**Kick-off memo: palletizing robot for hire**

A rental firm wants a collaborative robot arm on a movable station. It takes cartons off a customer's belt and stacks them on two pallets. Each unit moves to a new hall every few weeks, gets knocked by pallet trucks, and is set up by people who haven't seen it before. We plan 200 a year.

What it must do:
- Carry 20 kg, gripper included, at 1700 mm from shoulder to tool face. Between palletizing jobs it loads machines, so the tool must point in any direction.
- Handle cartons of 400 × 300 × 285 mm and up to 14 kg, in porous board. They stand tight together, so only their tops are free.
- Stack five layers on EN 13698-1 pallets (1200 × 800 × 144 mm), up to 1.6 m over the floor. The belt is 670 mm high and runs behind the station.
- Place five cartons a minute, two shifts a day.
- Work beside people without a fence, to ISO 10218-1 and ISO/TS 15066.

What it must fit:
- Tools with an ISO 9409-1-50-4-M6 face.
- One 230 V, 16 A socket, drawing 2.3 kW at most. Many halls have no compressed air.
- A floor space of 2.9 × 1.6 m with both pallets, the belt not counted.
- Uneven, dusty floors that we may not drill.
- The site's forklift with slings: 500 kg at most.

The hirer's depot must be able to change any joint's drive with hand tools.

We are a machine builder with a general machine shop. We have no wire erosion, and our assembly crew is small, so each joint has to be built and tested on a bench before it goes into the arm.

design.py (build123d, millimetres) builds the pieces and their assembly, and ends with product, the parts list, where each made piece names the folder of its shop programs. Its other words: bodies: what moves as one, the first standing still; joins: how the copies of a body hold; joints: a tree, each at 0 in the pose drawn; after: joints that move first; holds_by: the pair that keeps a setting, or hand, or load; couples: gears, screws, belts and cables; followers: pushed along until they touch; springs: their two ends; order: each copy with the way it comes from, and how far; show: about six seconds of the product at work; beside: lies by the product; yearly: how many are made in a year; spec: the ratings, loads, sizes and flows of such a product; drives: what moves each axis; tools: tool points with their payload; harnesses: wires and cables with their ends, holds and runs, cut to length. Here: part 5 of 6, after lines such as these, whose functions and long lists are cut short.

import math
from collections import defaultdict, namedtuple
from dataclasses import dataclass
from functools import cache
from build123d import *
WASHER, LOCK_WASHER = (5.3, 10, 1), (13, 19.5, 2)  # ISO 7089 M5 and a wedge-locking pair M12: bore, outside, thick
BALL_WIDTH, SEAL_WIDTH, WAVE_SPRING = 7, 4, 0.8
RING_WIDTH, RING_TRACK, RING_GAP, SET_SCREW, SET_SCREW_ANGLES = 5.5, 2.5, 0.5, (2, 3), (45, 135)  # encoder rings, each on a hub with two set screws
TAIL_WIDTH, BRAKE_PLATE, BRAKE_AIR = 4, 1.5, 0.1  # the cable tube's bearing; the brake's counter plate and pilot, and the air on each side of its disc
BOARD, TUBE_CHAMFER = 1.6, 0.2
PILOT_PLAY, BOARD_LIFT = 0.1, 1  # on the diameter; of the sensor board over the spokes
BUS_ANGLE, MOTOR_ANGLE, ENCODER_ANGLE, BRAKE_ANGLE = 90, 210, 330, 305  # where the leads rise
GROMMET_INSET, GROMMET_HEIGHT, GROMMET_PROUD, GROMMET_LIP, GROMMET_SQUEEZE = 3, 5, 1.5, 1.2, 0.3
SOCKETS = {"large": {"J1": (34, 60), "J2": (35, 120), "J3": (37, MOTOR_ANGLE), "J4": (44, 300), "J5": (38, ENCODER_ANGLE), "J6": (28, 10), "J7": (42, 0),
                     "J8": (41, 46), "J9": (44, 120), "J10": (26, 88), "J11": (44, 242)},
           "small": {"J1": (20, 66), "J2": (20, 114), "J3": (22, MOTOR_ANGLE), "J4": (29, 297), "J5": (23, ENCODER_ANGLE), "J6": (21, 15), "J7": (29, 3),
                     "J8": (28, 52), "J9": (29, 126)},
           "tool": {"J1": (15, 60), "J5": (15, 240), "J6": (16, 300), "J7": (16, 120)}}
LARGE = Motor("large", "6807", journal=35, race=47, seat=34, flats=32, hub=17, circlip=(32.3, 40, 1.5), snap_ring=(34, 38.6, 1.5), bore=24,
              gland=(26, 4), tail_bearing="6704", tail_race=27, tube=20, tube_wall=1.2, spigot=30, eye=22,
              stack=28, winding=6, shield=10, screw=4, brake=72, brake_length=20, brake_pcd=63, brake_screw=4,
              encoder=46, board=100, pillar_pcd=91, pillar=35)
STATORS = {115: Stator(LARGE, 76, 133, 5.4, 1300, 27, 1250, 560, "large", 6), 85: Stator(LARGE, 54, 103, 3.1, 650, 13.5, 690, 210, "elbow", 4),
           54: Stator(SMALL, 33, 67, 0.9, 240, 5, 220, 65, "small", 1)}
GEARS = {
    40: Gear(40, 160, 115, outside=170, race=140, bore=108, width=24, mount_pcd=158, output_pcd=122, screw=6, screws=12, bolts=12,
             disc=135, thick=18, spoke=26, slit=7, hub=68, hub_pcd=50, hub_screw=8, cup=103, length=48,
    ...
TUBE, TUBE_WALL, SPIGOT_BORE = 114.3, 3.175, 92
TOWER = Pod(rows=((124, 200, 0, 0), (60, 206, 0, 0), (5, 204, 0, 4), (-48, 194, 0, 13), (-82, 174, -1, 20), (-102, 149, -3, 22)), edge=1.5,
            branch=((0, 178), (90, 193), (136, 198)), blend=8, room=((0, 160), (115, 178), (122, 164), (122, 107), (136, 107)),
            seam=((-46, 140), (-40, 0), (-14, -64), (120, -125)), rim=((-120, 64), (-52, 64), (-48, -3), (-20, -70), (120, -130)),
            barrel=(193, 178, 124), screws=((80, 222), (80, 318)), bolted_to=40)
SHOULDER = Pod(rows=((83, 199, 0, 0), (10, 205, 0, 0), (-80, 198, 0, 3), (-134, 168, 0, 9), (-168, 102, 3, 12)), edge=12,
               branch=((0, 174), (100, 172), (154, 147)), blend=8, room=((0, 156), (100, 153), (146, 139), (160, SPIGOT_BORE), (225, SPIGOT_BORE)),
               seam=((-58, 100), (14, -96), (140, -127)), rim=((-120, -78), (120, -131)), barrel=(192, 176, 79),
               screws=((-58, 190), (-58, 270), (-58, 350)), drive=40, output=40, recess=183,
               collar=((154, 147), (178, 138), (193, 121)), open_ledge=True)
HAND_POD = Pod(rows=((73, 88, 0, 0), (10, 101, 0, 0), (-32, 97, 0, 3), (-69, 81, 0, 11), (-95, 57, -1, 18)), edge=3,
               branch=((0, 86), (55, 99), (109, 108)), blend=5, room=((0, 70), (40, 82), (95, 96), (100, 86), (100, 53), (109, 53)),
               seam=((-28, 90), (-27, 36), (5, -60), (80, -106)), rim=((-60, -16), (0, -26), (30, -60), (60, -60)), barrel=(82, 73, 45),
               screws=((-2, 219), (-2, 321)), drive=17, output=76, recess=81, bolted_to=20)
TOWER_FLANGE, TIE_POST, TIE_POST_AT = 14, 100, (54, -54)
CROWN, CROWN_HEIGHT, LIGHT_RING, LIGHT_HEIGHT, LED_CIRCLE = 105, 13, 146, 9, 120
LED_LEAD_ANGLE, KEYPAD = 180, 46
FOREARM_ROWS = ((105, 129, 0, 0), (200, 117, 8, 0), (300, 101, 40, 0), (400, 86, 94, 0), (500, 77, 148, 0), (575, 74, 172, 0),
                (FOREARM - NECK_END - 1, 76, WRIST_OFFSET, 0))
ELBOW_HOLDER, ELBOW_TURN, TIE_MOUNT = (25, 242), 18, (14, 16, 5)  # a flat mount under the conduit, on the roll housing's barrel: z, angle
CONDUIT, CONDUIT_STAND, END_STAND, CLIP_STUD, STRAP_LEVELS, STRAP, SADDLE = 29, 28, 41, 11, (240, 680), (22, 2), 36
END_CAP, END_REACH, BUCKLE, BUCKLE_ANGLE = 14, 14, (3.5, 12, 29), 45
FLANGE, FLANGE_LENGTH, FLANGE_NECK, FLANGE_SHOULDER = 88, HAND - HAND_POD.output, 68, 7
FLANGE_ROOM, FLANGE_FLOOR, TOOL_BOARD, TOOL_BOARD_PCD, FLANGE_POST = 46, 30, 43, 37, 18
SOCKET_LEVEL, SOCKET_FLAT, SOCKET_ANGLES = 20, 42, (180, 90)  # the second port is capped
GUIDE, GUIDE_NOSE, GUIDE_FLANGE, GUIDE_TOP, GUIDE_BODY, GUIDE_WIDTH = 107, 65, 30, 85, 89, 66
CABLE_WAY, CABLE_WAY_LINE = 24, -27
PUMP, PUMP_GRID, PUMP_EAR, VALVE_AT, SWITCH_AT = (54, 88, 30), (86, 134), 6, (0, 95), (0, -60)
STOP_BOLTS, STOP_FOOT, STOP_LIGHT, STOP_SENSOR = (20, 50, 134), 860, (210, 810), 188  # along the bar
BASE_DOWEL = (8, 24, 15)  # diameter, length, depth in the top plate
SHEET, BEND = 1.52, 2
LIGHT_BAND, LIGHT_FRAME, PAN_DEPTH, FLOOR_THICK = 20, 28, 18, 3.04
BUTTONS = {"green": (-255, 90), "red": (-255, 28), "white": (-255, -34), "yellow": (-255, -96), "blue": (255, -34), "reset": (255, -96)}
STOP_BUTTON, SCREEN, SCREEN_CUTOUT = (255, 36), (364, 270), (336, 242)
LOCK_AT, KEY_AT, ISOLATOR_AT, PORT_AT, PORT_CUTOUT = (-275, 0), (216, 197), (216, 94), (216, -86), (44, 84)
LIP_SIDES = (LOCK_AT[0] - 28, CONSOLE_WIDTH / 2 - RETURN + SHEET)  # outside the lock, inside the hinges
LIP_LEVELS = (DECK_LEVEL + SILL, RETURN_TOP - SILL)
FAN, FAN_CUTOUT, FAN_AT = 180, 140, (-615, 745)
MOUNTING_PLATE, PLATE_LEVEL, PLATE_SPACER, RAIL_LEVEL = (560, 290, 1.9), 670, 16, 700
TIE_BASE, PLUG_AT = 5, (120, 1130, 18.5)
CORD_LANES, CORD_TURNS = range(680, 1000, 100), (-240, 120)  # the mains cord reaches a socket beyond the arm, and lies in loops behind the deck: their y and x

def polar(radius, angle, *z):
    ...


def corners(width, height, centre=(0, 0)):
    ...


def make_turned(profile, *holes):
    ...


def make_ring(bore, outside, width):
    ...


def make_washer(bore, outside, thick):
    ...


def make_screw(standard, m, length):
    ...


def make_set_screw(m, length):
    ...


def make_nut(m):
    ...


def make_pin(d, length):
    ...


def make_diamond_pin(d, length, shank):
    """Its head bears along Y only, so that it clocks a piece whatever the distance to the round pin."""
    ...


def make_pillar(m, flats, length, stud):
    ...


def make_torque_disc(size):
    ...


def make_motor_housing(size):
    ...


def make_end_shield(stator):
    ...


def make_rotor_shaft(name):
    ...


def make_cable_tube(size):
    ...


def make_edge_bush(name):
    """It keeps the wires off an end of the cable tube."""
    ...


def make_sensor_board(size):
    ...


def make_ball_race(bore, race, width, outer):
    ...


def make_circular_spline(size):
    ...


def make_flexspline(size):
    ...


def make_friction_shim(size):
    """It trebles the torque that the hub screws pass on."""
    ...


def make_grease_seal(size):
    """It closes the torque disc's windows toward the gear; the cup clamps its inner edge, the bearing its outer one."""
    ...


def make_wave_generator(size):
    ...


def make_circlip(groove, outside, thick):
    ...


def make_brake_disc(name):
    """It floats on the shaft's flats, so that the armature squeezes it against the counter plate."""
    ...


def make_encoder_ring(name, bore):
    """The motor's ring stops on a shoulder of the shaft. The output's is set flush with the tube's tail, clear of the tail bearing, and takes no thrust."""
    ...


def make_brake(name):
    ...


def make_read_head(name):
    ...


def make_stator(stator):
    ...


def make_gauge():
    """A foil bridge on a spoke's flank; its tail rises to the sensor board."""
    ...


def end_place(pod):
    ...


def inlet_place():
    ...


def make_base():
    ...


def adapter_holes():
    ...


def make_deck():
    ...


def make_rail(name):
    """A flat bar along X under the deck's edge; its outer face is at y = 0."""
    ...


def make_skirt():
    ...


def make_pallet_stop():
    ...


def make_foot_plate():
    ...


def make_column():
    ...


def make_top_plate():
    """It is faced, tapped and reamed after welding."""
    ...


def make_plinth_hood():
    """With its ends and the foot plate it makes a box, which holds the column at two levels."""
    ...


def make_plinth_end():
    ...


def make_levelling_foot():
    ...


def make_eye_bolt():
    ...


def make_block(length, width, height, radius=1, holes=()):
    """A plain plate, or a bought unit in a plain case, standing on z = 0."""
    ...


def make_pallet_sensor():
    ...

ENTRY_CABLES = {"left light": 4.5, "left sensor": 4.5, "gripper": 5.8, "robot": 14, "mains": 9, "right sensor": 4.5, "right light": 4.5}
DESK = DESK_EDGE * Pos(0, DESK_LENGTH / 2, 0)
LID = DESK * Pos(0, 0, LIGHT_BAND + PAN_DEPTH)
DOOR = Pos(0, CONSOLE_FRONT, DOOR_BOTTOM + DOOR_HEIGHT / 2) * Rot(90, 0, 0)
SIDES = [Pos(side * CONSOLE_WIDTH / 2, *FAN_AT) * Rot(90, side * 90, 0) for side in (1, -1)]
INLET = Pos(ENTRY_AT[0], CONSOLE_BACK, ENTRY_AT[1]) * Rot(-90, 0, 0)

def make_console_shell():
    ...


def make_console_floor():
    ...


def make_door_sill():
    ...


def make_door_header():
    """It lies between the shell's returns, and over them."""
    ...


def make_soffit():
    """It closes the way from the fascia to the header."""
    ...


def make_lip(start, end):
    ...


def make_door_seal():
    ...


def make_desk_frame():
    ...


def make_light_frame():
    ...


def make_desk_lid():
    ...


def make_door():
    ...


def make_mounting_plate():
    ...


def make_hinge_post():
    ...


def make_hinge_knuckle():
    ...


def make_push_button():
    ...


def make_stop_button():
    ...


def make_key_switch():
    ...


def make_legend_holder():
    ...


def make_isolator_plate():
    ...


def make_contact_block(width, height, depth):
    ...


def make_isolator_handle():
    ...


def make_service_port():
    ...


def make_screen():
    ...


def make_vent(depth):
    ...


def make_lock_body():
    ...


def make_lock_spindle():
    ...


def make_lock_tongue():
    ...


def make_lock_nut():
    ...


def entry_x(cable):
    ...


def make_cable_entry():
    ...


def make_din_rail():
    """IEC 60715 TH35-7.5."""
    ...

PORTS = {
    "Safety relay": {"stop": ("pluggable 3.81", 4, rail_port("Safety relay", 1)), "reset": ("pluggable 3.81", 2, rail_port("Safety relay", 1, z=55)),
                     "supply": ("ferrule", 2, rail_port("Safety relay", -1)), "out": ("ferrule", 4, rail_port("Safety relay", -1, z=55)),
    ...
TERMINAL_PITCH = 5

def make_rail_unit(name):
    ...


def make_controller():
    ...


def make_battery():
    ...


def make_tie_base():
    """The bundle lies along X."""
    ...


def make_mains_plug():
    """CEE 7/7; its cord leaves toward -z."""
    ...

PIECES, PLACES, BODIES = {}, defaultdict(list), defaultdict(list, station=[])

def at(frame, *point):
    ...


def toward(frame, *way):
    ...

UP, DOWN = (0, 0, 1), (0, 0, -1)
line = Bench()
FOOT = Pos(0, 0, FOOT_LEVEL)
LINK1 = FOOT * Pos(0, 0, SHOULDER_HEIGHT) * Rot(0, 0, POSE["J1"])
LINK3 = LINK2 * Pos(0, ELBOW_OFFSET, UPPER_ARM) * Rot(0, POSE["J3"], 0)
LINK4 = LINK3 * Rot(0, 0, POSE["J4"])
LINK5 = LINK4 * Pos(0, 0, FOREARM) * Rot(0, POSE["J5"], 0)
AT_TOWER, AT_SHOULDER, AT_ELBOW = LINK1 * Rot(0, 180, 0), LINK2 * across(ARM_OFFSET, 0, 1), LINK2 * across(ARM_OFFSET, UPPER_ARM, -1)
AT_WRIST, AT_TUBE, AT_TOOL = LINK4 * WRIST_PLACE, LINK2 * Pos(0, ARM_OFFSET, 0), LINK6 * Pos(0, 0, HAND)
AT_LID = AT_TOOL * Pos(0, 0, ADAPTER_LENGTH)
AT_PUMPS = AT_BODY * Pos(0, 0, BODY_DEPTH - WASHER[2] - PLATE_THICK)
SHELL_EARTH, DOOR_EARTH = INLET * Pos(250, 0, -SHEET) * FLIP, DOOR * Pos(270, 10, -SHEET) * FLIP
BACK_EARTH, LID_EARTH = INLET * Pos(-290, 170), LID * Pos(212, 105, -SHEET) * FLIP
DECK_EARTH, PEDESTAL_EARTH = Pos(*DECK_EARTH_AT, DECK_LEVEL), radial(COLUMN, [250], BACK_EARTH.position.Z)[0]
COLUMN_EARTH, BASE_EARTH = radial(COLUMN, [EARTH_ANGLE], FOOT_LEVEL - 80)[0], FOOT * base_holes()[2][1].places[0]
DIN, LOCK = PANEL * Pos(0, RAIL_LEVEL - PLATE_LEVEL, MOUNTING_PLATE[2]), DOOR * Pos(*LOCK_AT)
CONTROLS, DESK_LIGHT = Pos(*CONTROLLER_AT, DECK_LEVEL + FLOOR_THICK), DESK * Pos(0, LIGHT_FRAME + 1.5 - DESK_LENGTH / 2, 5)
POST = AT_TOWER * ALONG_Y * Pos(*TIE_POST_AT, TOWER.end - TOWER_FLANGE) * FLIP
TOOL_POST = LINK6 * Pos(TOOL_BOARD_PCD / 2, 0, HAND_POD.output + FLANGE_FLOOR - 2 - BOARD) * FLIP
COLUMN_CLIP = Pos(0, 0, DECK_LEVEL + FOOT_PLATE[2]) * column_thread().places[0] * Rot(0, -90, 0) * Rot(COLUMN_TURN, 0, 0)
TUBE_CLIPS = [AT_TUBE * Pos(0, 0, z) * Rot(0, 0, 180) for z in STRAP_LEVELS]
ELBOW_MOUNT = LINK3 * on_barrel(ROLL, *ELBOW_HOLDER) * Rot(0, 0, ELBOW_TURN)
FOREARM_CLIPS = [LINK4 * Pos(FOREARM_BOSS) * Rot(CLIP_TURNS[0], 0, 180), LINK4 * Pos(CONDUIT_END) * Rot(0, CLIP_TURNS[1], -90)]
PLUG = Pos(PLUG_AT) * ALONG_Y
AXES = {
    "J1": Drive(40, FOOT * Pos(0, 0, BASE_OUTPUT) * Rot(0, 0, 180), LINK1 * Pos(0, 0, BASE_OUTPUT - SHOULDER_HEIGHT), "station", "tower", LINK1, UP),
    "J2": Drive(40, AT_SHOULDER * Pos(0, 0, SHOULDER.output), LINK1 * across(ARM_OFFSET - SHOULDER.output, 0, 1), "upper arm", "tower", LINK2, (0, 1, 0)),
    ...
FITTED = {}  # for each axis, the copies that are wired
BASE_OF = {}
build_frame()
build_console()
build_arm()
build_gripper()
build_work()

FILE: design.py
# ================================================================ wiring
#
# Rails
#   230 V 10 A   plug > isolator > breaker C10 > controller and power supply; PE > earth block > door, desk lid, controller,
#                power supply and shell; shell > deck and pedestal; pedestal > the arm's base
#   48 V 35 A    motors only; without the cap on the mains draw 85 A for 3 s, with all six at their ratings: controller, behind its 35 A fuse, brake shunt and two-channel cut-off >
#                robot cable > drive boards J1 to J3, on four contacts a pole > 15 A fuse > J4 > 10 A fuse > J5 > 10 A fuse > J6, on two contacts a pole
#   48 V 2 A     standby, which no stop cuts: controller, behind its 2 A fuse > robot cable > data leads > logic of all drive boards, tool board
#   48 V 1.2 A   brakes only: standby > brake loop > two delayed contacts of the safety relay, in series > robot cable > data leads > J4 of each drive board
#   24 V 10 A    power supply, which the battery backs > fused terminals of the I/O module
# Loads
#   each motor, brake and pair of encoders    J3, J4 and J5 of its own drive board, by its own leads: 27 A and 13.5 A on three contacts a phase, 5 A on one
#   torque sensors                            J6 of their own drive board; those of the axes J4 to J6, J6 of the next board
#   winding thermistors of J1 to J3           J11 of their own drive board; every board has another at its transistors, and derates by them
#   tower light, keypad, flange light         J7 of the drive boards J2 and J6 and of the tool board
#   stop button and reset                     safety relay, by the desk harness: its prompt contact has the controller halt the arm and drop the brakes,
#                                             and half a second later its delayed contacts cut the motors' and the brakes' 48 V, whatever the boards do
#   brake release without motor power         the key switch, while it is held turned, bridges the brakes' contacts; a held key of the keypad or the screen
#                                             then lifts one joint's brake, while that drive shorts its motor so that the link moves slowly
#   buttons, screen, desk light               I/O module, by the desk harness, the light by its own lead; fan and key switch by the 24 V harness
#   pallet lights and sensors                 I/O module, by the pallet cables
#   cartons on the conveyor                   the packing line has that sensor; its link to the controller is left out
#   pumps, release valve, vacuum switch       I/O module, by the gripper cable in the conduit

# Free lengths between the ends and holds of each harness, run by run.
CUTS = {
    "J1 motor leads": [95], "J1 brake leads": [70], "J1 encoder leads": [45], "J2 motor leads": [95], "J2 brake leads": [70], "J2 encoder leads": [45],
    "J3 motor leads": [95], "J3 brake leads": [70], "J3 encoder leads": [45], "J4 motor leads": [80], "J4 brake leads": [60], "J4 encoder leads": [45],
    "J5 motor leads": [80], "J5 brake leads": [60], "J5 encoder leads": [45], "J6 motor leads": [80], "J6 brake leads": [60], "J6 encoder leads": [45],
    "J1 thermistor leads": [82], "J2 thermistor leads": [82], "J3 thermistor leads": [82],
    "Base leads": [26, 85, 85], "Bus J1": [75, 400, 355, 70], "Data J1": [75, 55, 380, 110, 245, 190, 332, 75, 52, 72],
    "Bus J2": [60, 595, 280, 65], "Data J2": [50, 595, 280, 50], "Bus J3": [55, 285, 45], "Data J3": [65, 278, 40], "J3 sensor lead": [50, 215],
    "Bus J4": [55, 845, 45], "Data J4": [55, 845, 40], "J4 sensor lead": [700, 50], "Bus J5": [55, 255, 45], "Data J5": [55, 248, 40],
    "J5 sensor lead": [110, 50], "Data J6": [55, 165, 32], "Flange sensor lead": [75],
    "Tool socket leads": [45], "Flange light leads": [34], "Keypad leads": [100], "Gripper leads": [78, 100, 100, 105, 105, 85, 112],
    "Mains": [2400, 621, 370, 88, 105, 80, 250, 140, 95, 100, 145, 145, 210, 130, 200, 650, 95, 100, 135], "24 V": [65, 70, 80, 95, 220, 90, 470, 140, 140, 220],
    "Relay supply": [75], "Battery leads": [480], "Cut-off": [235], "Halt": [235], "Brake loop": [235], "IO network": [220], "Service network": [450], "Screen network": [380, 245],
    "Desk": [145, 105, 110, 150, 100, 125, 125, 100, 260, 100, 200, 65, 65, 80], "Desk light lead": [140, 320], "Lid earth": [380], "Deck earth": [235],
    "Pedestal earth": [510], "Arm earth": [165], "Robot cable": [170, 570], "Pallet cables right": [260, 250, 370, 380, 621, 275, 145, 210, 155],
    "Pallet cables left": [215, 220, 370, 380, 621, 275, 145, 210, 155], "Gripper cable": [220, 568, 1810, 440, 561, 960, 226, 850, 100],
}
HARNESSES = []
COLOURS = {"+48V": "red", "+48VSB": "violet", "+48VBR": "brown", "+24V": "red", "+12V": "red", "+BAT": "red", "+3V3": "orange", "GND": "black", "CANH": "yellow", "CANL": "green", "U": "brown", "V": "black",
           "W": "grey", "A": "blue", "L": "brown", "N": "blue", "L1": "brown", "N1": "blue", "L2": "brown", "N2": "blue", "PE": "green-yellow"}


def harness(name, after, ends, runs, wires=(), holds=None, cables=()):
    """Runs are given without their lengths, or as (cover, run)."""
    cuts, laid = iter(CUTS.get(name, ())), []
    for run in runs:
        cover, run = run if isinstance(run, tuple) else (None, run)
        via = [item for stop in run[:-1] for item in ([stop, next(cuts, 0)] if isinstance(stop, str) else [stop])] + run[-1:]
        laid.append({"via": via, "cover": cover} if cover else via)
    HARNESSES.append({"name": name, "after": after, "ends": ends, "holds": holds or {}, "runs": laid, "wires": list(wires), "cables": list(cables)})


def wired(start, end, nets, size, amps, start_pins=None, end_pins=None):
    nets = nets.split()
    row = range(1, len(nets) + 1)
    return [[net, f"{start}.{a}", f"{end}.{b}", f"{size} {COLOURS.get(net, 'white')}", amps] for net, a, b in zip(nets, start_pins or row, end_pins or row)]


def cable(kind, d, start, end, nets, colours, amps):
    cores = [[net, str(pin), str(pin), colour, load] for pin, (net, colour, load) in enumerate(zip(nets.split(), colours.split(", "), amps), 1)]
    return {"kind": kind, "d": d, "from": start, "to": end, "cores": cores}


def end_on(copy, by, frame, point, out, row=None, **more):
    return {"on": copy, "by": by, "at": at(frame, *point), "out": toward(frame, *out), **({"row": toward(frame, *row)} if row else {}), **more}


def tie(copy, frame, point, along):
    return {"tie": copy, "at": at(frame, *point), "along": toward(frame, *along)}


def tied(**bundles):
    """Ties on these tie bases, for bundles so thick."""
    return {name: tie(*BASE_OF[name], (0, 0, TIE_BASE + d / 2 + 0.2), (1, 0, 0)) for name, d in bundles.items()}


# ---------------------------------------------------------------- in the arm

FINE, SENSOR_NETS = "AWG28 PTFE", "+3V3 GND A B"
# From each drive board to the next. Motor power: wires a pole, their size, amps in all. Standby, brake rail and CAN, twisted: size, amps of the first two.
BUS = {"J1": (4, "AWG16", 35), "J2": (4, "AWG16", 28.5), "J3": (2, "AWG18", 15), "J4": (2, "AWG20", 10), "J5": (2, "AWG20", 5)}
DATA = {"J1": ("AWG24", 0.6, 0.9), "J2": ("AWG24", 0.55, 0.65), "J3": ("AWG26", 0.5, 0.4), "J4": ("AWG26", 0.45, 0.26), "J5": ("AWG26", 0.42, 0.13), "J6": ("AWG26", 0.35, 0)}
STANDBY_AMPS, BRAKE_AMPS = 0.65, 1.15
TOOL_PINS = (1, 2, 3, 4, 5, 8)  # both M8 sockets have +24 V on pin 5 and 0 V on pin 8


def motor_of(joint):
    return GEARS[AXES[joint].size].motor


def web_of(joint):
    return AXES[joint].fixed * Pos(0, 0, GEARS[AXES[joint].size].web)


def socket(joint, ref, **more):
    return {"board": FITTED[joint]["board"], "ref": ref, **more}


def behind(joint, radius, angle, lift):
    """A point so far over the parts' side of a drive board."""
    return at(web_of(joint), *polar(radius, angle, motor_of(joint).board_level - BOARD - lift))


def ahead(joint, radius, angle, lift):
    return at(AXES[joint].moving, *polar(radius, angle, lift))


def in_grip(joint, seat, use):
    grommet, place, grips = FITTED[joint][seat]
    return {"by": grommet, "at": at(place, *grips[use][1:], -GROMMET_HEIGHT / 2), "along": toward(place, *DOWN), "after": FITTED[joint]["closed"]}


def bow(joint, ref, seat, use, lift):
    """From a socket over the board's parts to a grommet."""
    _, place, grips = FITTED[joint][seat]
    start, end = Vector(behind(joint, *SOCKETS[motor_of(joint).name][ref], lift)), Vector(at(place, *grips[use][1:], -BOARD - lift))
    return [at(Pos(start + (end - start) * share + Vector(toward(place, *UP)) * sag), 0, 0, 0) for share, sag in ((0.15, 4), (0.5, 0), (0.85, 4))]


def through(joint, use):
    """From the eye's grommet along the hollow shaft."""
    _, place, grips = FITTED[joint]["eye"]
    g = GEARS[AXES[joint].size]
    return [at(place, *grips[use][1:], z) for z in (15, -g.web - g.motor.board_level)]


def power_wires(start, end, count, size, amps, net="+48V"):
    return [[net if k < count else "GND", f"{start}.{k + 1}", f"{end}.{k + 1}", f"{size} PTFE {'red' if k < count else 'black'}", amps / count] for k in range(2 * count)]


def data_wires(start, end, size, standby, brakes, first=1):
    """The tool board has no brake, and no wire for one."""
    loads = {"+48VSB": standby, "GND": round(standby + brakes, 2), "CANH": 0.05, "CANL": 0.05, "+48VBR": brakes}
    return [wire for k, (net, amps) in enumerate(loads.items()) if amps for wire in wired(start, end, net, f"{size} PTFE", amps, [first + k], [1 + k])]


def wire_joint(joint):
    """The leads of motor, brake and encoders rise through the notches of the drive board."""
    m, web, parts = motor_of(joint), web_of(joint), FITTED[joint]
    notch, places, after = m.board / 2 - 3, SOCKETS[m.name], parts["closed"]
    stator = GEARS[AXES[joint].size].stator
    amps, root = STATORS[stator].amps, polar(min(stator / 2 - 2, m.lead_radius + 3), MOTOR_ANGLE, m.end + 2)
    harness(f"{joint} motor leads", after,
            {"motor": end_on(parts["stator"], "lead", web, root, DOWN, polar(1, MOTOR_ANGLE + 90, 0)), "drive": socket(joint, "J3", fitted_in_place=True, keyed="red housing")},
            [["motor", behind(joint, notch + 1, MOTOR_ANGLE, -1), behind(joint, notch + 4, MOTOR_ANGLE, 16), behind(joint, places["J3"][0] + 6, MOTOR_ANGLE, 24), "drive"]],
            wired("motor", "drive", "U U U V V V W W W", "AWG16 PTFE" if amps > 20 else "AWG20 PTFE", amps / 3) if m is LARGE
            else wired("motor", "drive", "W V U", "AWG20 PTFE", amps))
    harness(f"{joint} brake leads", after,
            {"brake": end_on(parts["brake"], "lead", web, polar(m.brake / 2, BRAKE_ANGLE, m.brake_back + 5), polar(1, BRAKE_ANGLE, 0)), "drive": socket(joint, "J4")},
            [["brake", behind(joint, notch, ENCODER_ANGLE - 6, -5), behind(joint, notch, ENCODER_ANGLE - 6, 4), behind(joint, notch, BRAKE_ANGLE + 5, 14), "drive"]],
            wired("brake", "drive", "+48VBR BRAKE", FINE, 0.25 if m is LARGE else 0.13))
    harness(f"{joint} encoder leads", after,
            {"head": end_on(parts["head"], "lead", web, polar(m.brake / 2, ENCODER_ANGLE + 3, m.brake_back - 3), polar(1, ENCODER_ANGLE + 3, 0)), "drive": socket(joint, "J5")},
            [("twisted", ["head", behind(joint, notch, ENCODER_ANGLE + 3, -1), behind(joint, notch, ENCODER_ANGLE + 3, 8), behind(joint, notch - 4, ENCODER_ANGLE, 12), "drive"])],
            wired("head", "drive", "+3V3 GND SCK MISO CS1 CS2", FINE, 0.05))
    if m is LARGE:
        side = MOTOR_ANGLE + 14
        harness(f"{joint} thermistor leads", after,
                {"winding": end_on(parts["stator"], "lead", web, polar(m.lead_radius + 2, side, m.end + 2), DOWN, polar(1, side, 0), pitch=0.8),
                 "drive": socket(joint, "J11", keyed="blue housing")},
                [("twisted", ["winding", behind(joint, notch, side - 2, -14), behind(joint, notch + 6, side + 2, 0), behind(joint, notch + 2, side + 12, 13), "drive"])],
                wired("winding", "drive", "WINDING GND", FINE, 0.01))


def sensor_socket(joint, **more):
    return {"board": FITTED[joint]["sensor"], "ref": "J1", **more}


def wire_shoulder():
    """Every bundle that twists in a hollow shaft is gripped in the drive board's eye, and held again on the next link."""
    inlet, threaded = FOOT * inlet_place(), {"fitted_in_place": True}
    # Each of the socket's four 4 mm2 crimp barrels takes two of the power leads.
    harness("Base leads", "Supply socket-1",
            {"socket": end_on("Supply socket-1", "lead", inlet, (0, 0, -9), DOWN, pitch=1.5), "in": socket("J1", "J1", keyed="black housing", **threaded),
             "data": socket("J1", "J8", keyed="black housing", **threaded)},
            [["socket", "fork"], ["fork", behind("J1", 46, 68, 34), "in"], ("twisted", ["fork", behind("J1", 52, 56, 22), "data"])],
            power_wires("socket", "in", *BUS["J1"]) + data_wires("socket", "data", DATA["J1"][0], STANDBY_AMPS, BRAKE_AMPS, first=9),
            {"fork": {"at": at(inlet, 0, 0, -34), "along": toward(inlet, *DOWN)}})

    crown, later = AT_TOWER * end_place(TOWER), {"after": "Tie post-1"}
    harness("Bus J1", FITTED["J1"]["closed"],
            {"out": socket("J1", "J2", keyed="white housing", **threaded), "in": socket("J2", "J1", keyed="black housing", **threaded, **later)},
            [["out", *bow("J1", "J2", "eye", "power", 34), "base"],
             ["base", *through("J1", "power"), at(LINK1, 0, -5, -70), at(LINK1, -15, -25, -30), at(LINK1, -45, -15, -35), "post"],
             ["post", ahead("J2", 0, 0, 25), *through("J2", "power")[::-1], "shoulder"], ["shoulder", *bow("J2", "J1", "eye", "power", 33)[::-1], "in"]],
            power_wires("out", "in", *BUS["J1"]),
            {"base": in_grip("J1", "eye", "power"), "post": tie("Tie post-1", POST, (0, 9, TIE_POST - 20), UP) | later,
             "shoulder": in_grip("J2", "eye", "power") | later})
    rise = [at(LINK1, 0, -5, -80), at(LINK1, -15, -25, -50), at(LINK1, -45, -15, -55)]
    beside = [ahead("J2", 12, 205, 25), ahead("J2", 6, 205, 0), ahead("J2", 6, 215, -35), ahead("J2", 6, 235, -90)]  # the data wires keep to one side of the power wires
    below, above = (("out", "J9", 24), ("torque 1", "J6", 20)), (("in", "J8", 24), ("torque 2", "J6", 18), ("light", "J7", 22))
    harness("Data J1", FITTED["J1"]["closed"],
            {"out": socket("J1", "J9", keyed="white housing", **threaded), "torque 1": socket("J1", "J6"), "sensor 1": sensor_socket("J1"),
             "sensor 2": sensor_socket("J2", **later), "in": socket("J2", "J8", keyed="black housing", **threaded, **later),
             "torque 2": socket("J2", "J6", **later), "light": socket("J2", "J7", **later),
             "leds": end_on("Tower LEDs-1", "JST SH 3", crown, polar(LED_CIRCLE / 2, LED_LEAD_ANGLE, 0), DOWN, (0, 1, 0))},
            [*[("twisted", [end, *bow("J1", ref, "eye", "data", lift), "base"]) for end, ref, lift in below], ("twisted", ["base", *through("J1", "data"), *rise, "post"]),
             ("twisted", ["sensor 1", "post"]), ("braid", ["leds", "post"]), ("braid", ["post", "sensor 2"]), ("twisted", ["post", *beside, through("J2", "data")[0], "shoulder"]),
             *[("twisted", ["shoulder", *bow("J2", ref, "eye", "data", lift)[::-1], end]) for end, ref, lift in above]],
            data_wires("out", "in", *DATA["J1"]) + wired("sensor 1", "torque 1", SENSOR_NETS, FINE, 0.1) + wired("sensor 2", "torque 2", SENSOR_NETS, FINE, 0.1)
            + wired("light", "leds", "+12V GND AUX", FINE, 0.2),
            {"base": in_grip("J1", "eye", "data"), "post": tie("Tie post-1", POST, (0, -7.5, TIE_POST - 30), UP) | later,
             "shoulder": in_grip("J2", "eye", "data") | later})

    for name, use, (out, back), lift, cover, thick, wires in (("Bus J2", "power", ("J2", "J1"), 31, "braid", 7.8, power_wires("out", "in", *BUS["J2"])),
                                                             ("Data J2", "data", ("J9", "J8"), 20, "twisted", 2.8, data_wires("out", "in", *DATA["J2"]))):
        after, side = BASE_OF["data"][0], 5 if use == "data" else -4
        way = [at(AT_TUBE, side, -CABLE_WAY_LINE, z) for z in (130, SHOULDER.end, SHOULDER.end + GUIDE_TOP)]
        harness(name, after,
                {"out": socket("J2", out, keyed="white housing"), "in": socket("J3", back, keyed="black housing", after=FITTED["J3"]["closed"], **threaded)},
                [["out", *bow("J2", out, "notch", use, lift), "shoulder"], (cover, ["shoulder", behind("J2", 72, BUS_ANGLE, -32), *way, use]),
                 (cover, [use, at(AT_ELBOW, side, 120, 0), behind("J3", 62, BUS_ANGLE, -24), "elbow"]), ["elbow", *bow("J3", back, "notch", use, lift)[::-1], "in"]],
                wires, {"shoulder": in_grip("J2", "notch", use) | {"after": after}, **tied(**{use: thick}), "elbow": in_grip("J3", "notch", use)})


def wire_link(joint, following, way):
    """Power and data through a joint to the next drive board; in the wrist, the lead of that joint's torque sensor goes with them."""
    large, after, later = motor_of(joint) is LARGE, FITTED[joint]["closed"], {"after": FITTED[following]["closed"]}
    way, contact = [*way, behind(following, 34, BUS_ANGLE, -16), "notch"], {"amps": 8.5} if large else {}  # a Micro-Fit contact on AWG18
    for name, use, out, back, lift, cover, wires, rating in (
            (f"Bus {joint}", "power", "J10" if large else "J2", "J1", 28, None, power_wires("out", "in", *BUS[joint], "+48VF>+48V"), contact),
            (f"Data {joint}", "data", "J9", "J8", 20, "twisted", data_wires("out", "in", *DATA[joint]), {})):
        harness(name, after, {"out": socket(joint, out, fitted_in_place=True, keyed="white housing", **rating), "in": socket(following, back, keyed="black housing", **later, **rating)},
                [(cover, ["out", *bow(joint, out, "eye", use, lift), "eye", *through(joint, use), *way, *bow(following, back, "notch", use, lift - 2)[::-1], "in"])],
                wires, {"eye": in_grip(joint, "eye", use), "notch": in_grip(following, "notch", use)})
    if not large:
        harness(f"{joint} sensor lead", after, {"sensor": sensor_socket(joint), "torque": socket(following, "J6", **later)},
                [("twisted", ["sensor", *way, *bow(following, "J6", "notch", "torque", 18)[::-1], "torque"])], wired("sensor", "torque", SENSOR_NETS, FINE, 0.1),
                {"notch": in_grip(following, "notch", "torque")})


def wire_wrist():
    harness("J3 sensor lead", FITTED["J3"]["closed"], {"sensor": sensor_socket("J3"), "torque": socket("J3", "J6")},
            [("twisted", ["torque", *bow("J3", "J6", "eye", "torque", 20), "eye", *through("J3", "torque"), ahead("J3", 12, 80, 20), "sensor"])],
            wired("sensor", "torque", SENSOR_NETS, FINE, 0.1), {"eye": in_grip("J3", "eye", "torque")})
    wire_link("J3", "J4", [at(LINK3, 0, 70, 0)])
    wire_link("J4", "J5", [at(LINK4, 0, y, z) for z, _, y, _ in FOREARM_ROWS[1:]] + [at(AT_WRIST, 0, 55, -15)])
    wire_link("J5", "J6", [at(LINK5, 0, 65, -3)])
    face, board = AXES["J6"].moving, "Tool board-1"
    later = {"after": "@flange"}
    harness("Data J6", "Flange post-1", {"out": socket("J6", "J9", fitted_in_place=True, keyed="white housing", **later), "in": {"board": board, "ref": "J1"}},
            [("twisted", ["out", *bow("J6", "J9", "eye", "data", 20), "eye", *through("J6", "data"), ahead("J6", 0, 0, 14), ahead("J6", 8, 0, 21), "post",
                          ahead("J6", 15, 30, 6), "in"])],
            data_wires("out", "in", *DATA["J6"]),
            {"eye": in_grip("J6", "eye", "data") | later, "post": tie("Flange post-1", TOOL_POST, (-3.2, 0, FLANGE_POST - 6), UP)})
    harness("Flange sensor lead", FITTED["J6"]["closed"], {"sensor": sensor_socket("J6"), "torque": {"board": board, "ref": "J6"}},
            [("twisted", ["sensor", ahead("J6", 12, 130, 11), ahead("J6", 8, 230, 9), "torque"])], wired("sensor", "torque", SENSOR_NETS, FINE, 0.1))
    harness("Tool socket leads", "Tool socket-1",
            {"socket": end_on("Tool socket-1", "lead", face, (6 - SOCKET_FLAT, 0, SOCKET_LEVEL), (1, 0, 0), pitch=0.8), "tool": {"board": board, "ref": "J5", "fitted_in_place": True}},
            [["socket", ahead("J6", 21, 180, 19), ahead("J6", 15, 210, 12), "tool"]], wired("socket", "tool", "IN1 OUT1 OUT2 IN2 +24V GND", FINE, 0.5, TOOL_PINS, TOOL_PINS))
    harness("Flange light leads", "Flange LEDs-1",
            {"leds": end_on("Flange LEDs-1", "lead", face, polar(FLANGE_NECK / 2, 135, 3.5), polar(-1, 135, 0), pitch=0.8), "tool": {"board": board, "ref": "J7", "fitted_in_place": True}},
            [["leds", ahead("J6", 22, 135, 3.5), ahead("J6", 17, 130, 10), "tool"]], wired("leds", "tool", "+24V GND AUX", FINE, 0.05))
    harness("Keypad leads", FITTED["J6"]["closed"],
            {"keys": end_on("Keypad-1", "JST SH 3", LINK5 * end_place(HAND_POD), (0, 0, 0), DOWN, (1, 0, 0)), "drive": socket("J6", "J7")},
            [["keys", behind("J6", 14, 250, 34), behind("J6", 22, 300, 28), behind("J6", 28, 345, 20), "drive"]], wired("keys", "drive", "+3V3 GND AUX", FINE, 0.01))


def wire_gripper():
    """Each pair of pumps has its own output and return, so that no contact of the M8 socket carries over 1 A."""
    plug, floor, late = AT_TOOL * adapter_holes()[2].places[0], AT_PUMPS, {"fitted_in_place": True}
    pumps, runs, wires = {}, [], []
    for number, (x, y) in enumerate(corners(2, 2), 1):
        name, pair = f"pump {number}", (number + 1) // 2
        mouth = (x * (PUMP_GRID[0] / 2 + 14), y * (PUMP_GRID[1] - PUMP[1]) / 2, -16)
        pumps[name] = end_on(f"Vacuum pump-{number}", "JST PH 2", floor, mouth, (0, -y, 0), (1, 0, 0), keyed="red housing", **late)
        runs.append(["fork", at(floor, x * 6, 10, -12), at(floor, x * 30, y * 4, -12), at(floor, x * 50, y * 4, -16), name])
        wires += wired("socket", name, f"PUMP{pair} GND", "AWG24 PTFE", 0.5, (2 * pair, 8 - pair))
    harness("Gripper leads", "Gripper lid-1",
            {"socket": end_on("Tool socket-2", "lead", plug, (0, 0, -6), DOWN, pitch=1), **pumps,
             "valve": end_on("Release valve-1", "JST PH 2", floor, (VALVE_AT[0], VALVE_AT[1] - 7.5, -9), (0, -1, 0), (1, 0, 0), keyed="white housing", **late),
             "switch": end_on("Vacuum switch-1", "JST PH 3", floor, (SWITCH_AT[0], SWITCH_AT[1] + 6, -9), (0, 1, 0), (1, 0, 0), **late)},
            [["socket", at(plug, 0, 0, -26), at(AT_LID, 0, 0, 4), "fork"], *runs, ["fork", at(floor, 0, 62, -8), "valve"], ["fork", at(floor, 0, -10, -6), "switch"]],
            wires + wired("socket", "valve", "VENT GND", "AWG24 PTFE", 0.1, (3, 8)) + wired("socket", "switch", "+24V GND HELD", "AWG24 PTFE", 0.05, (5, 8, 1)),
            tied(fork=4.4))


# ---------------------------------------------------------------- in the console

MAINS, BOND, CONTROL, SENSOR_COLOURS = "1.5 mm2 flex", "4 mm2 flex", "0.5 mm2 flex", "brown, blue, black"
WIRED_AT = "Light frame-1"  # through the open top


def port(unit, name, **more):
    kind, poles, place = PORTS[unit][name]
    by = {"pitch": TERMINAL_PITCH} if kind == "ferrule" else {"by": f"{kind} {poles}" if poles else kind, "keyed": "labelled"}
    return end_on(f"{unit}-1", kind, PLACES[unit][0] * place, (0, 0, 0), UP, (1, 0, 0), **more) | by


def contacts(piece, place, side, depth=28):
    """The screw terminals in the side of a control's contact block."""
    place, half = place * Pos(0, 0, -SHEET), {"Contact block": 15, "Key contacts": 15, "Stop contacts": 18, "Isolator": 24}[piece]
    number = [at(p, 0, 0, 0) for p in PLACES[piece]].index(at(place, 0, 0, 0)) + 1
    return end_on(f"{piece}-{number}", "ferrule", place, (side * half, 0, -depth), (side, 0, 0), (0, 1, 0), pitch=TERMINAL_PITCH)


def lug(place, out, level=1):
    """A ring lug on the earth stud at that place."""
    number = [at(p, 0, 0, 0) for p in PLACES["Earth stud"]].index(at(place, 0, 0, 0)) + 1
    return end_on(f"Earth stud-{number}", "ring M6", place, (0, 0, level), out, UP)


def wire_earths():
    for name, after, start, end, way, size in (
            ("Lid", WIRED_AT, port("Earth block", "lid"), lug(LID_EARTH, (0, 1, 0)), [[165, -560, 800], [205, -630, 880]], MAINS),
            ("Deck", "Controller-1", lug(BACK_EARTH, (-1, 0, 0)), end_on("Earth screw-1", "ring M6", DECK_EARTH, (0, 0, 0), (0, -1, 0), UP), [], BOND),
            ("Pedestal", "Controller-1", lug(BACK_EARTH, (1, 0, 0), 2), lug(PEDESTAL_EARTH, (0, -1, 0)), [[-130, -130, 300], [-200, -400, 300]], BOND),
            ("Arm", "@base", lug(COLUMN_EARTH, (0, 1, 0)), end_on("Earth screw-2", "ring M6", BASE_EARTH, (0, 0, 0), (0, 1, 0), UP),
             [at(BASE_EARTH, 40, 65, 0)], BOND)):
        harness(f"{name} earth", after, {"near": start, "far": end}, [["near", *way, "far"]], wired("near", "far", "PE", size, 0))


def in_entry(name):
    return {"by": "Cable entry-1", "at": at(INLET, entry_x(name), 0, 7), "along": [0, 1, 0]}


def network(start, end):
    return {"kind": "Cat6 patch cable, flexible", "d": 4, "from": start, "to": end, "amps": 0.1}


def cord_loops():
    """Points on the floor, from the plug to the deck."""
    bend, level = CORD_LANES.step / 2, ENTRY_CABLES["mains"] / 2 + 0.5
    points = [[PLUG_AT[0] - bend, CORD_LANES[0]]]
    for k, y in enumerate(CORD_LANES[:-1]):
        x = CORD_TURNS[k % 2]
        points += [[x, y], [x + (bend if k % 2 else -bend), y + bend], [x, y + 2 * bend]]
    points += [[PLUG_AT[0] - bend, CORD_LANES[-1]], [PLUG_AT[0], CORD_LANES[-1] + bend]]
    return [[x, y, level] for x, y in reversed(points)]


def wire_console():
    entry = entry_x("mains")
    harness("Mains", WIRED_AT,
            {"plug": end_on("Mains plug-1", "mould", PLUG, (0, 0, 0), DOWN), "strip": {"by": "strip", "at": at(DIN, entry, -185, 38), "along": UP},
             "switch in": contacts("Isolator", DOOR * Pos(*ISOLATOR_AT), -1, 22), "switch out": contacts("Isolator", DOOR * Pos(*ISOLATOR_AT), -1, 42),
             "breaker": port("Breaker", "in"), "out": port("Breaker", "out"), "second": port("Breaker", "second"), "supply": port("Power supply", "in"),
             "controller": port("Controller", "mains"), "earth": port("Earth block", "in"), "bond": port("Earth block", "bond"),
             "shell": lug(SHELL_EARTH, (1, 0, 0)), "door": lug(DOOR_EARTH, (-0.8, -0.6, 0))},
            [["plug", *cord_loops(), [PLUG_AT[0], 600, 160], "cord_far"], ["cord_far", "cord_near"], ["cord_near", [entry + 40, -350, 370], "entry"],
             ["entry", "strip"], ["strip", "mains_left"],
             ["supply", "mains_left"], ["controller", at(DIN, 35, -125, 70), "mains_left"], ("ties", ["mains_left", "mains_right"]),
             ["mains_left", "out"], ["mains_left", "second"], ["mains_left", "earth"], ("ties", ["mains_right", "riser"]),
             ["riser", at(DIN, 200, 78, 20), "breaker"], ["riser", at(DIN, 215, 55, 15), "bond"], ["mains_right", at(DIN, 295, -160, 15), "shell"],
             ("spiral", ["mains_right", [270, -570, 520], [255, -650, 330], [200, -745, 330], "door_mains"]),
             ["door_mains", "switch in"], ["door_mains", "switch out"], ["door_mains", at(DOOR, 195, 52, -12), "door"]],
            wired("strip", "switch in", "L N", MAINS, 10) + wired("strip", "earth", "PE", MAINS, 0, [3]) + wired("switch out", "breaker", "L1 N1", MAINS, 10)
            + wired("out", "supply", "L2 N2", MAINS, 1.2) + wired("second", "controller", "L2 N2", MAINS, 8.7) + wired("earth", "supply", "PE", MAINS, 0, [2], [3])
            + wired("earth", "controller", "PE", MAINS, 0, [3], [3]) + wired("bond", "shell", "PE", MAINS, 0) + wired("bond", "door", "PE", MAINS, 0, [2]),
            {"entry": in_entry("mains"), **tied(cord_far=9, cord_near=9, mains_left=9, mains_right=9, riser=7, door_mains=9)},
            [cable("3x1.5 mains cable H05VV-F", ENTRY_CABLES["mains"], "plug", "strip", "L N PE", "brown, blue, green-yellow", (10, 10, 0))])

    key = DOOR * Pos(*KEY_AT)
    harness("24 V", WIRED_AT,
            {"supply": port("Power supply", "out"), "io": port("IO module", "supply"), "io fan": port("IO module", "fan"), "io key": port("IO module", "key"),
             "fan": end_on("Filter fan-1", "lead", SIDES[0], (FAN_CUTOUT / 2 - 0.5, 50, -40), (1, 0, 0)), "key": contacts("Key contacts", key, -1),
             "release": port("Safety relay", "release"), "key release": contacts("Key contacts", key, -1, 18)},
            [["supply", "top_middle"], *[[end, "top_middle"] for end in ("io", "io fan", "io key")], ("ties", ["top_middle", "top_right"]), ["top_right", "fan"],
             ("spiral", ["top_right", [255, -560, 760], [250, -650, 640], [235, -725, 730], "door_key"]), ["door_key", at(DOOR, 125, 222, -20), "key"],
             ["door_key", at(DOOR, 125, 222, -14), "key release"], ["release", at(DIN, -110, 95, 65), "top_middle"]],
            wired("supply", "io", "+24V GND", MAINS, 5) + wired("io fan", "fan", "+24V GND", CONTROL, 0.25) + wired("io key", "key", "+24V KEY", CONTROL, 0.01)
            + wired("release", "key release", "+48VSB +48VBR", CONTROL, BRAKE_AMPS),
            tied(top_middle=8, top_right=6.5, door_key=6.5))
    harness("Brake loop", "Controller-1", {"relay": port("Safety relay", "brakes"), "controller": port("Controller", "brakes") | {"keyed": "coding pin"}},
            [("sleeve", ["relay", "controller"])], wired("relay", "controller", "+48VSB +48VBR", CONTROL, BRAKE_AMPS))
    harness("Relay supply", "Controller-1", {"io": port("IO module", "relay"), "relay": port("Safety relay", "supply")},
            [["io", at(DIN, -150, -80, 22), "relay"]], wired("io", "relay", "+24V GND", CONTROL, 0.2))
    harness("Battery leads", "Battery-1", {"supply": port("Power supply", "battery"), "battery": port("Battery", "out")},
            [("sleeve", ["supply", [75, -595, 605], [150, -590, 560], [220, -555, 450], [255, -548, 340], "battery"])],
            wired("supply", "battery", "+BAT GND", MAINS, 5))
    harness("Cut-off", "Controller-1", {"relay": port("Safety relay", "out"), "controller": port("Controller", "stop")},
            [("sleeve", ["relay", "controller"])], wired("relay", "controller", "CUT1 BACK1 CUT2 BACK2", CONTROL, 0.5))
    harness("Halt", "Controller-1", {"relay": port("Safety relay", "prompt"), "controller": port("Controller", "halt")},
            [("sleeve", ["relay", "controller"])], wired("relay", "controller", "HALT BACK3", CONTROL, 0.01))
    harness("IO network", "Controller-1", {"io": port("IO module", "net"), "controller": port("Controller", "io")}, [["io", "controller"]],
            cables=[network("io", "controller")])
    harness("Service network", WIRED_AT, {"port": port("Service port", "net"), "controller": port("Controller", "service")},
            [["port", [225, -670, 480], [200, -640, 590], [150, -630, 560], "controller"]], cables=[network("port", "controller")])
    harness("Screen network", WIRED_AT, {"screen": port("Screen", "net"), "controller": port("Controller", "screen")},
            [["screen", at(LID, -222, 70, -65), at(DIN, -235, 100, 50), "network"], ["network", "controller"]], holds=tied(network=4), cables=[network("screen", "controller")])

    sides = {use: int(math.copysign(1, -x)) for use, (x, _) in BUTTONS.items()}
    buttons = [use for use in BUTTONS if use != "reset"]
    harness("Desk", BASE_OF["screen"][0],
            {**{use: contacts("Contact block", LID * Pos(*point), sides[use]) for use, point in BUTTONS.items()},
             "stop": contacts("Stop contacts", LID * Pos(*STOP_BUTTON), -1), "power": port("Screen", "supply"), "io": port("IO module", "desk", after="@desk"),
             "relay": port("Safety relay", "stop", after="@desk"), "relay reset": port("Safety relay", "reset", after="@desk")},
            [*[[use, "lid_left" if side > 0 else "lid_right"] for use, side in sides.items()], ["stop", "lid_right"], ["power", at(LID, -195, 25, -42), "lid_left"],
             ("ties", ["lid_right", "screen"]), ("ties", ["lid_left", "screen"]), ("spiral", ["screen", "desk"]),
             *[["desk", end] for end in ("io", "relay", "relay reset")]],
            [wire for k, use in enumerate(buttons) for wire in wired("io", use, f"+24V {use.upper()}", CONTROL, 0.01, (2 * k + 1, 2 * k + 2))]
            + wired("io", "power", "+24V GND", CONTROL, 1.3, (11, 12)) + wired("relay", "stop", "S11 S12 S21 S22", CONTROL, 0.05)
            + wired("relay reset", "reset", "S33 S34", CONTROL, 0.05),
            tied(lid_left=8, lid_right=7, screen=11, desk=11))
    harness("Desk light lead", "Desk light-1", {"light": end_on("Desk light-1", "lead", DESK_LIGHT, (-250, 1.5, 4), (0, 1, 0)), "io": port("IO module", "light")},
            [("sleeve", ["light", at(DESK, -262, -105, -25), "side"]), ("sleeve", ["side", [-180, -580, 830], "io"])],
            wired("io", "light", "LEFT RIGHT GND", CONTROL, 0.35), tied(side=5))


# ---------------------------------------------------------------- outside

# The conduit has slack for every joint's whole range, but near the ends it bends tighter than it would last in daily work.
# Its way from holder to holder, in the tower's axes.
CONDUIT_RISE = ((-38, 186, -780), (17, 381, -690), (-34, 458, -410), (-127, 358, -140), (-91, 245, 82), (-6, 235, 142))
CONDUIT_ARCH = ((587, 270, 596), (673, 300, 607), (722, 230, 611), (718, 120, 627), (710, 20, 611))
CONDUIT_LOOP = ((629, -130, 410), (634, -135, 327), (672, -130, 256), (780, -100, 205), (876, -60, 227), (928, -10, 280), (933, 50, 304))

# The bare lead's way round the hand to its tie, and on to its plug, in the lid's axes: slack for a whole turn of J5 and J6 either way.
LEAD_WAY = ((58, 35, -180), (42, -40, -160), (-5, -60, -130), (-48, -35, -90), (-50, 25, -62), (-5, 55, -50), (35, 70, -35), (20, 105, -12), (-35, 80, -6),
            (-56, 15, -6), (-44, -37, -6), (-5, -58, -6), (37, -44, -6))
LEAD_TAIL = (40, 40, -8)


def wire_outside():
    harness("Robot cable", "@base",
            {"controller": port("Controller", "robot", exit=[0, 1, 0], fitted_in_place=True, after="Controller-1"),
             "base": end_on("Supply socket-1", "M23 9", FOOT * inlet_place(), (0, 0, 18), UP)},
            [["controller", "entry"], ["entry", [0, -370, 560], [0, -310, 800], "base"]], holds={"entry": in_entry("robot") | {"after": "Controller-1"}},
            cables=[cable("4x4 screened hybrid cable with three 0.5 cores and a twisted pair", ENTRY_CABLES["robot"], "controller", "base",
                          "+48V +48V GND GND +48VSB GND CANH CANL +48VBR",
                          "red, orange, black, blue, violet 0.5 mm2, grey 0.5 mm2, yellow 0.34 mm2, green 0.34 mm2, brown 0.5 mm2",
                          (*[BUS["J1"][2] / 2] * 4, STANDBY_AMPS, round(STANDBY_AMPS + BRAKE_AMPS, 2), 0.05, 0.05, BRAKE_AMPS))])

    for number, (side, name) in enumerate(((1, "right"), (-1, "left")), 1):
        light, sensor, bar = f"{name} light", f"{name} sensor", PLACES["Pallet stop"][number - 1]
        ties = [f"{name}_{where}" for where in ("near", "far", "rear", "corner")]
        harness(f"Pallet cables {name}", "Controller-1",
                {"io light": port("IO module", light, fitted_in_place=True), "io sensor": port("IO module", sensor, fitted_in_place=True),
                 "light": end_on(f"Pallet light-{number}", "mould", bar, (STOP_LIGHT[0] + 10, side * 8, 3.5), (0, side, 0)),
                 "sensor": end_on(f"Pallet sensor-{number}", "mould", bar, (STOP_SENSOR, side * 22, 12), (0, side, 0))},
                [["io light", light], ["io sensor", sensor], [light, ties[0]], [sensor, ties[0]],
                 ("ties", ties[:2]), ("ties", [ties[1], [side * 160, 490, 262], [side * 175, 528, 195], ties[2]]), ("ties", ties[2:]),
                 [ties[3], [side * 460, 548, 154], [side * 530, 562, 145], "light"], [ties[3], [side * 490, 558, 152], "sensor"]],
                holds={light: in_entry(light), sensor: in_entry(sensor), **tied(**dict.fromkeys(ties, 8))},
                cables=[cable("3x0.34 sensor cable", ENTRY_CABLES[light], "io light", "light", "+24V GND LIT", SENSOR_COLOURS, (0.25, 0.25, 0.01)),
                        cable("3x0.34 sensor cable", ENTRY_CABLES[sensor], "io sensor", "sensor", "+24V GND THERE", SENSOR_COLOURS, (0.03, 0.03, 0.01))])

    rise, arch, loop = [[at(LINK1, *point) for point in points] for points in (CONDUIT_RISE, CONDUIT_ARCH, CONDUIT_LOOP)]
    clips = {"column": ("Conduit clip-1", COLUMN_CLIP, CONDUIT_STAND), "lower": ("Strap holder-1", TUBE_CLIPS[0], TUBE / 2 + CONDUIT_STAND),
             "upper": ("Strap holder-2", TUBE_CLIPS[1], TUBE / 2 + CONDUIT_STAND), "forearm": ("Conduit clip-2", FOREARM_CLIPS[0], CONDUIT_STAND),
             "mouth": ("Conduit end-1", FOREARM_CLIPS[1] * Pos(0, 0, END_REACH), END_STAND)}
    harness("Gripper cable", "Conduit end-1",
            {"io": port("IO module", "gripper", fitted_in_place=True, after="Controller-1"),
             "gripper": end_on("Tool socket-2", "M8 8", AT_TOOL * adapter_holes()[2].places[0], (0, 0, 7), UP, exit=toward(AT_TOOL, 1, 0, 0))},
            [["io", "entry"], ["entry", [-60, -350, 450], [-160, -100, 430], "column"],
             *[("conduit 23", run) for run in (["column", *rise, "lower"], ["lower", "upper"], ["upper", *arch, "elbow"], ["elbow", *loop, "forearm"], ["forearm", "mouth"])],
             ["mouth", *[at(AT_LID, *point) for point in LEAD_WAY], "relief"], ["relief", at(AT_LID, *LEAD_TAIL), "gripper"]],
            holds={"entry": in_entry("gripper") | {"after": "Controller-1"}, **tied(relief=ENTRY_CABLES["gripper"]),
                   "elbow": tie("Tie mount-1", ELBOW_MOUNT, (0, 0, TIE_MOUNT[2] + CONDUIT / 2 + 1.2), (1, 0, 0)),
                   **{name: {"by": copy, "at": at(place, stand, 0, 0), "along": toward(place, *UP)} for name, (copy, place, stand) in clips.items()}},
            cables=[cable("8x0.25 robot cable", ENTRY_CABLES["gripper"], "io", "gripper", "HELD PUMP1 VENT PUMP2 +24V GND GND GND",
                          "white, brown, green, yellow, grey, pink, blue, red", (0.05, 1, 0.1, 1, 0.05, 1, 1, 0.15))])


for name in AXES:
    wire_joint(name)
wire_shoulder()
wire_wrist()
wire_gripper()
wire_console()
wire_earths()
wire_outside()


def each(name, piece):
    return [place * piece for place in PLACES[name]]


if __name__ == "__main__":
    assembly = Compound(children=[
        *each("Deck", make_deck()),  # Deck
        *each("Front rail", make_rail("Front")),  # Front rail
        *each("Corner rail", make_rail("Corner")),  # Corner rail
        *each("Side rail", make_rail("Side")),  # Side rail
        *each("Foot plate", make_foot_plate()),  # Foot plate
        *each("Column", make_column()),  # Column
        *each("Plinth end", make_plinth_end()),  # Plinth end
        *each("Plinth hood", make_plinth_hood()),  # Plinth hood
        *each("Top plate", make_top_plate()),  # Top plate
        *each("Dowel 8x24", make_pin(*BASE_DOWEL[:2])),  # Dowel 8x24
        *each("Diamond pin 8x24", make_diamond_pin(*BASE_DOWEL)),  # Diamond pin 8x24
        *each("Lock washer", make_washer(*LOCK_WASHER)),  # Lock washer
        *each("Cap screw M12x30", make_screw("ISO4762", 12, 30)),  # Cap screw M12x30
        *each("Skirt", make_skirt()),  # Skirt
        *each("Countersunk screw M6x20", make_screw("ISO10642", 6, 20)),  # Countersunk screw M6x20
        *each("Pallet stop", make_pallet_stop()),  # Pallet stop
        *each("Cap screw M12x35", make_screw("ISO4762", 12, 35)),  # Cap screw M12x35
        *each("Pallet light", make_block(STOP_LIGHT[1] - STOP_LIGHT[0], 16, 7)),  # Pallet light
        *each("Pallet sensor", make_pallet_sensor()),  # Pallet sensor
        *each("Cap screw M4x25", make_screw("ISO4762", 4, 25)),  # Cap screw M4x25
        *each("Levelling foot", make_levelling_foot()),  # Levelling foot
        *each("Nut M16", make_nut(16)),  # Nut M16
        *each("Eye bolt", make_eye_bolt()),  # Eye bolt
        *each("Earth screw", make_screw("ISO7380", 6, 10)),  # Earth screw
        *each("Earth stud", make_turned([(0, 0), (11, 0), (11, 1), (6, 1), (6, 16), (0, 16)])),  # Earth stud
        *each("Lock nut M6", make_nut(6)),  # Lock nut M6
        *each("Tie base", make_tie_base()),  # Tie base
        *each("Mains plug", make_mains_plug()),  # Mains plug
        *each("Console shell", make_console_shell()),  # Console shell
        *each("Plate standoff", make_ring(6, 8.7, PLATE_SPACER)),  # Plate standoff
        *each("Console floor", make_console_floor()),  # Console floor
        *each("Door sill", make_door_sill()),  # Door sill
        *each("Door header", make_door_header()),  # Door header
        *each("Soffit", make_soffit()),  # Soffit
        *each("Side lip", make_lip(*LIP_LEVELS)),  # Side lip
        *each("Cross lip", make_lip(*LIP_SIDES)),  # Cross lip
        *each("Desk frame", make_desk_frame()),  # Desk frame
        *each("Clinch nut", make_turned([(6, -0.9), (8.7, -0.9), (8.7, 0), (11, 0), (11, 4), (6, 4)])),  # Clinch nut
        *each("Cable entry", make_cable_entry()),  # Cable entry
        *each("Button screw M4x10", make_screw("ISO7380", 4, 10)),  # Button screw M4x10
        *each("Mounting plate", make_mounting_plate()),  # Mounting plate
        *each("Rail nut", make_turned([(4, -0.9), (5.4, -0.9), (5.4, 0), (7.9, 0), (7.9, 2), (4, 2)])),  # Rail nut
        *each("Cap screw M6x12", make_screw("ISO4762", 6, 12)),  # Cap screw M6x12
        *each("DIN rail", make_din_rail()),  # DIN rail
        *each("Button screw M4x6", make_screw("ISO7380", 4, 6)),  # Button screw M4x6
        *each("Safety relay", make_rail_unit("Safety relay")),  # Safety relay
        *each("IO module", make_rail_unit("IO module")),  # IO module
        *each("Power supply", make_rail_unit("Power supply")),  # Power supply
        *each("Breaker", make_rail_unit("Breaker")),  # Breaker
        *each("Earth block", make_rail_unit("Earth block")),  # Earth block
        *each("Filter fan", make_vent(50)),  # Filter fan
        *each("Outlet filter", make_vent(14)),  # Outlet filter
        *each("Controller", make_controller()),  # Controller
        *each("Battery", make_battery()),  # Battery
        *each("Cap screw M8x16", make_screw("ISO4762", 8, 16)),  # Cap screw M8x16
        *each("Door", make_door()),  # Door
        *each("Hinge post", make_hinge_post()),  # Hinge post
        *each("Hinge knuckle", make_hinge_knuckle()),  # Hinge knuckle
        *each("Lock body", make_lock_body()),  # Lock body
        *each("Lock spindle", make_lock_spindle()),  # Lock spindle
        *each("Lock nut", make_lock_nut()),  # Lock nut
        *each("Legend holder", make_legend_holder()),  # Legend holder
        *each("Key switch", make_key_switch()),  # Key switch
        *each("Key contacts", make_contact_block(30, 40, 40)),  # Key contacts
        *each("Contact block", make_contact_block(30, 40, 40)),  # Contact block
        *each("Isolator plate", make_isolator_plate()),  # Isolator plate
        *each("Isolator handle", make_isolator_handle()),  # Isolator handle
        *each("Isolator", make_contact_block(48, 56, 58)),  # Isolator
        *each("Service port", make_service_port()),  # Service port
        *each("Door seal", make_door_seal()),  # Door seal
        *each("Cap screw M4x8", make_screw("ISO4762", 4, 8)),  # Cap screw M4x8
        *each("Lock tongue", make_lock_tongue()),  # Lock tongue
        *each("Button screw M5x8", make_screw("ISO7380", 5, 8)),  # Button screw M5x8
        *each("Desk lid", make_desk_lid()),  # Desk lid
        *each("Screen", make_screen()),  # Screen
        *each("Green button", make_push_button()),  # Green button
        *each("Button bezel", make_ring(23.5, 29.5, 10)),  # Button bezel
        *each("Red button", make_push_button()),  # Red button
        *each("White button", make_push_button()),  # White button
        *each("Yellow button", make_push_button()),  # Yellow button
        *each("Blue button", make_push_button()),  # Blue button
        *each("Stop button", make_stop_button()),  # Stop button
        *each("Stop contacts", make_contact_block(36, 40, 40)),  # Stop contacts
        *each("Light frame", make_light_frame()),  # Light frame
        *each("Desk light", make_block(520, 3, 10, 0.5)),  # Desk light
        *each("Desk spacer", make_ring(6.4, 12, PAN_DEPTH - SHEET)),  # Desk spacer
        *each("Cap screw M6x45", make_screw("ISO4762", 6, 45)),  # Cap screw M6x45
        *each("Base", make_base()),  # Base
        *each("Rotor shaft large", make_rotor_shaft("large")),  # Rotor shaft large
        *each("Rotor 115", make_ring(LARGE.rotor_seat, STATORS[115].bore - 1.2, LARGE.stack)),  # Rotor 115
        *each("Bearing 6807 inner", make_ball_race(LARGE.journal, LARGE.race, BALL_WIDTH, outer=False)),  # Bearing 6807 inner
        *each("Bearing 6807 outer", make_ball_race(LARGE.journal, LARGE.race, BALL_WIDTH, outer=True)),  # Bearing 6807 outer
        *each("Bearing 6704 inner", make_ball_race(LARGE.tube, LARGE.tail_race, TAIL_WIDTH, outer=False)),  # Bearing 6704 inner
        *each("Bearing 6704 outer", make_ball_race(LARGE.tube, LARGE.tail_race, TAIL_WIDTH, outer=True)),  # Bearing 6704 outer
        *each("Tube seal large", make_ring(LARGE.tube, *LARGE.gland)),  # Tube seal large
        *each("Circlip 34", make_circlip(*LARGE.circlip)),  # Circlip 34
        *each("Snap ring 35", make_circlip(*LARGE.snap_ring)),  # Snap ring 35
        *each("Bearing shim large", make_washer(LARGE.lip, LARGE.race - 0.2, LARGE.shim)),  # Bearing shim large
        *each("Edge bush large", make_edge_bush("large")),  # Edge bush large
        *each("Motor housing 40", make_motor_housing(40)),  # Motor housing 40
        *each("Stator 115", make_stator(115)),  # Stator 115
        *each("Shaft seal large", make_ring(LARGE.journal, LARGE.race - 2, SEAL_WIDTH)),  # Shaft seal large
        *each("Wave spring large", make_ring(LARGE.race - 4.5, LARGE.race - 0.6, WAVE_SPRING)),  # Wave spring large
        *each("End shield 115", make_end_shield(115)),  # End shield 115
        *each("Pillar 35", make_pillar(3, 5, LARGE.pillar, 5)),  # Pillar 35
        *each("Cap screw M4x16", make_screw("ISO4762", 4, 16)),  # Cap screw M4x16
        *each("Brake large", make_brake("large")),  # Brake large
        *each("Brake disc large", make_brake_disc("large")),  # Brake disc large
        *each("Motor encoder ring large", make_encoder_ring("large", LARGE.ring_seat)),  # Motor encoder ring large
        *each("Set screw M2x3", make_set_screw(*SET_SCREW)),  # Set screw M2x3
        *each("Read head large", make_read_head("large")),  # Read head large
        *each("Cap screw M2x6", make_screw("ISO4762", 2, 6)),  # Cap screw M2x6
        *each("Circular spline 40", make_circular_spline(40)),  # Circular spline 40
        *each("Cap screw M6x25", make_screw("ISO4762", 6, 25)),  # Cap screw M6x25
        *each("Wave generator 40", make_wave_generator(40)),  # Wave generator 40
        *each("Torque disc 40", make_torque_disc(40)),  # Torque disc 40
        *each("Dowel 6x24", make_pin(6, 24)),  # Dowel 6x24
        *each("Diamond pin 6x24", make_diamond_pin(6, 24, GEARS[40].pin_depth)),  # Diamond pin 6x24
        *each("Friction shim 40", make_friction_shim(40)),  # Friction shim 40
        *each("Grease seal 40", make_grease_seal(40)),  # Grease seal 40
        *each("Flexspline 40", make_flexspline(40)),  # Flexspline 40
        *each("Cable tube 40", make_cable_tube(40)),  # Cable tube 40
        *each("Strain gauge", make_gauge()),  # Strain gauge
        *each("Board washer", make_ring(2.2, 4, BOARD_LIFT)),  # Board washer
        *each("Sensor board 40", make_sensor_board(40)),  # Sensor board 40
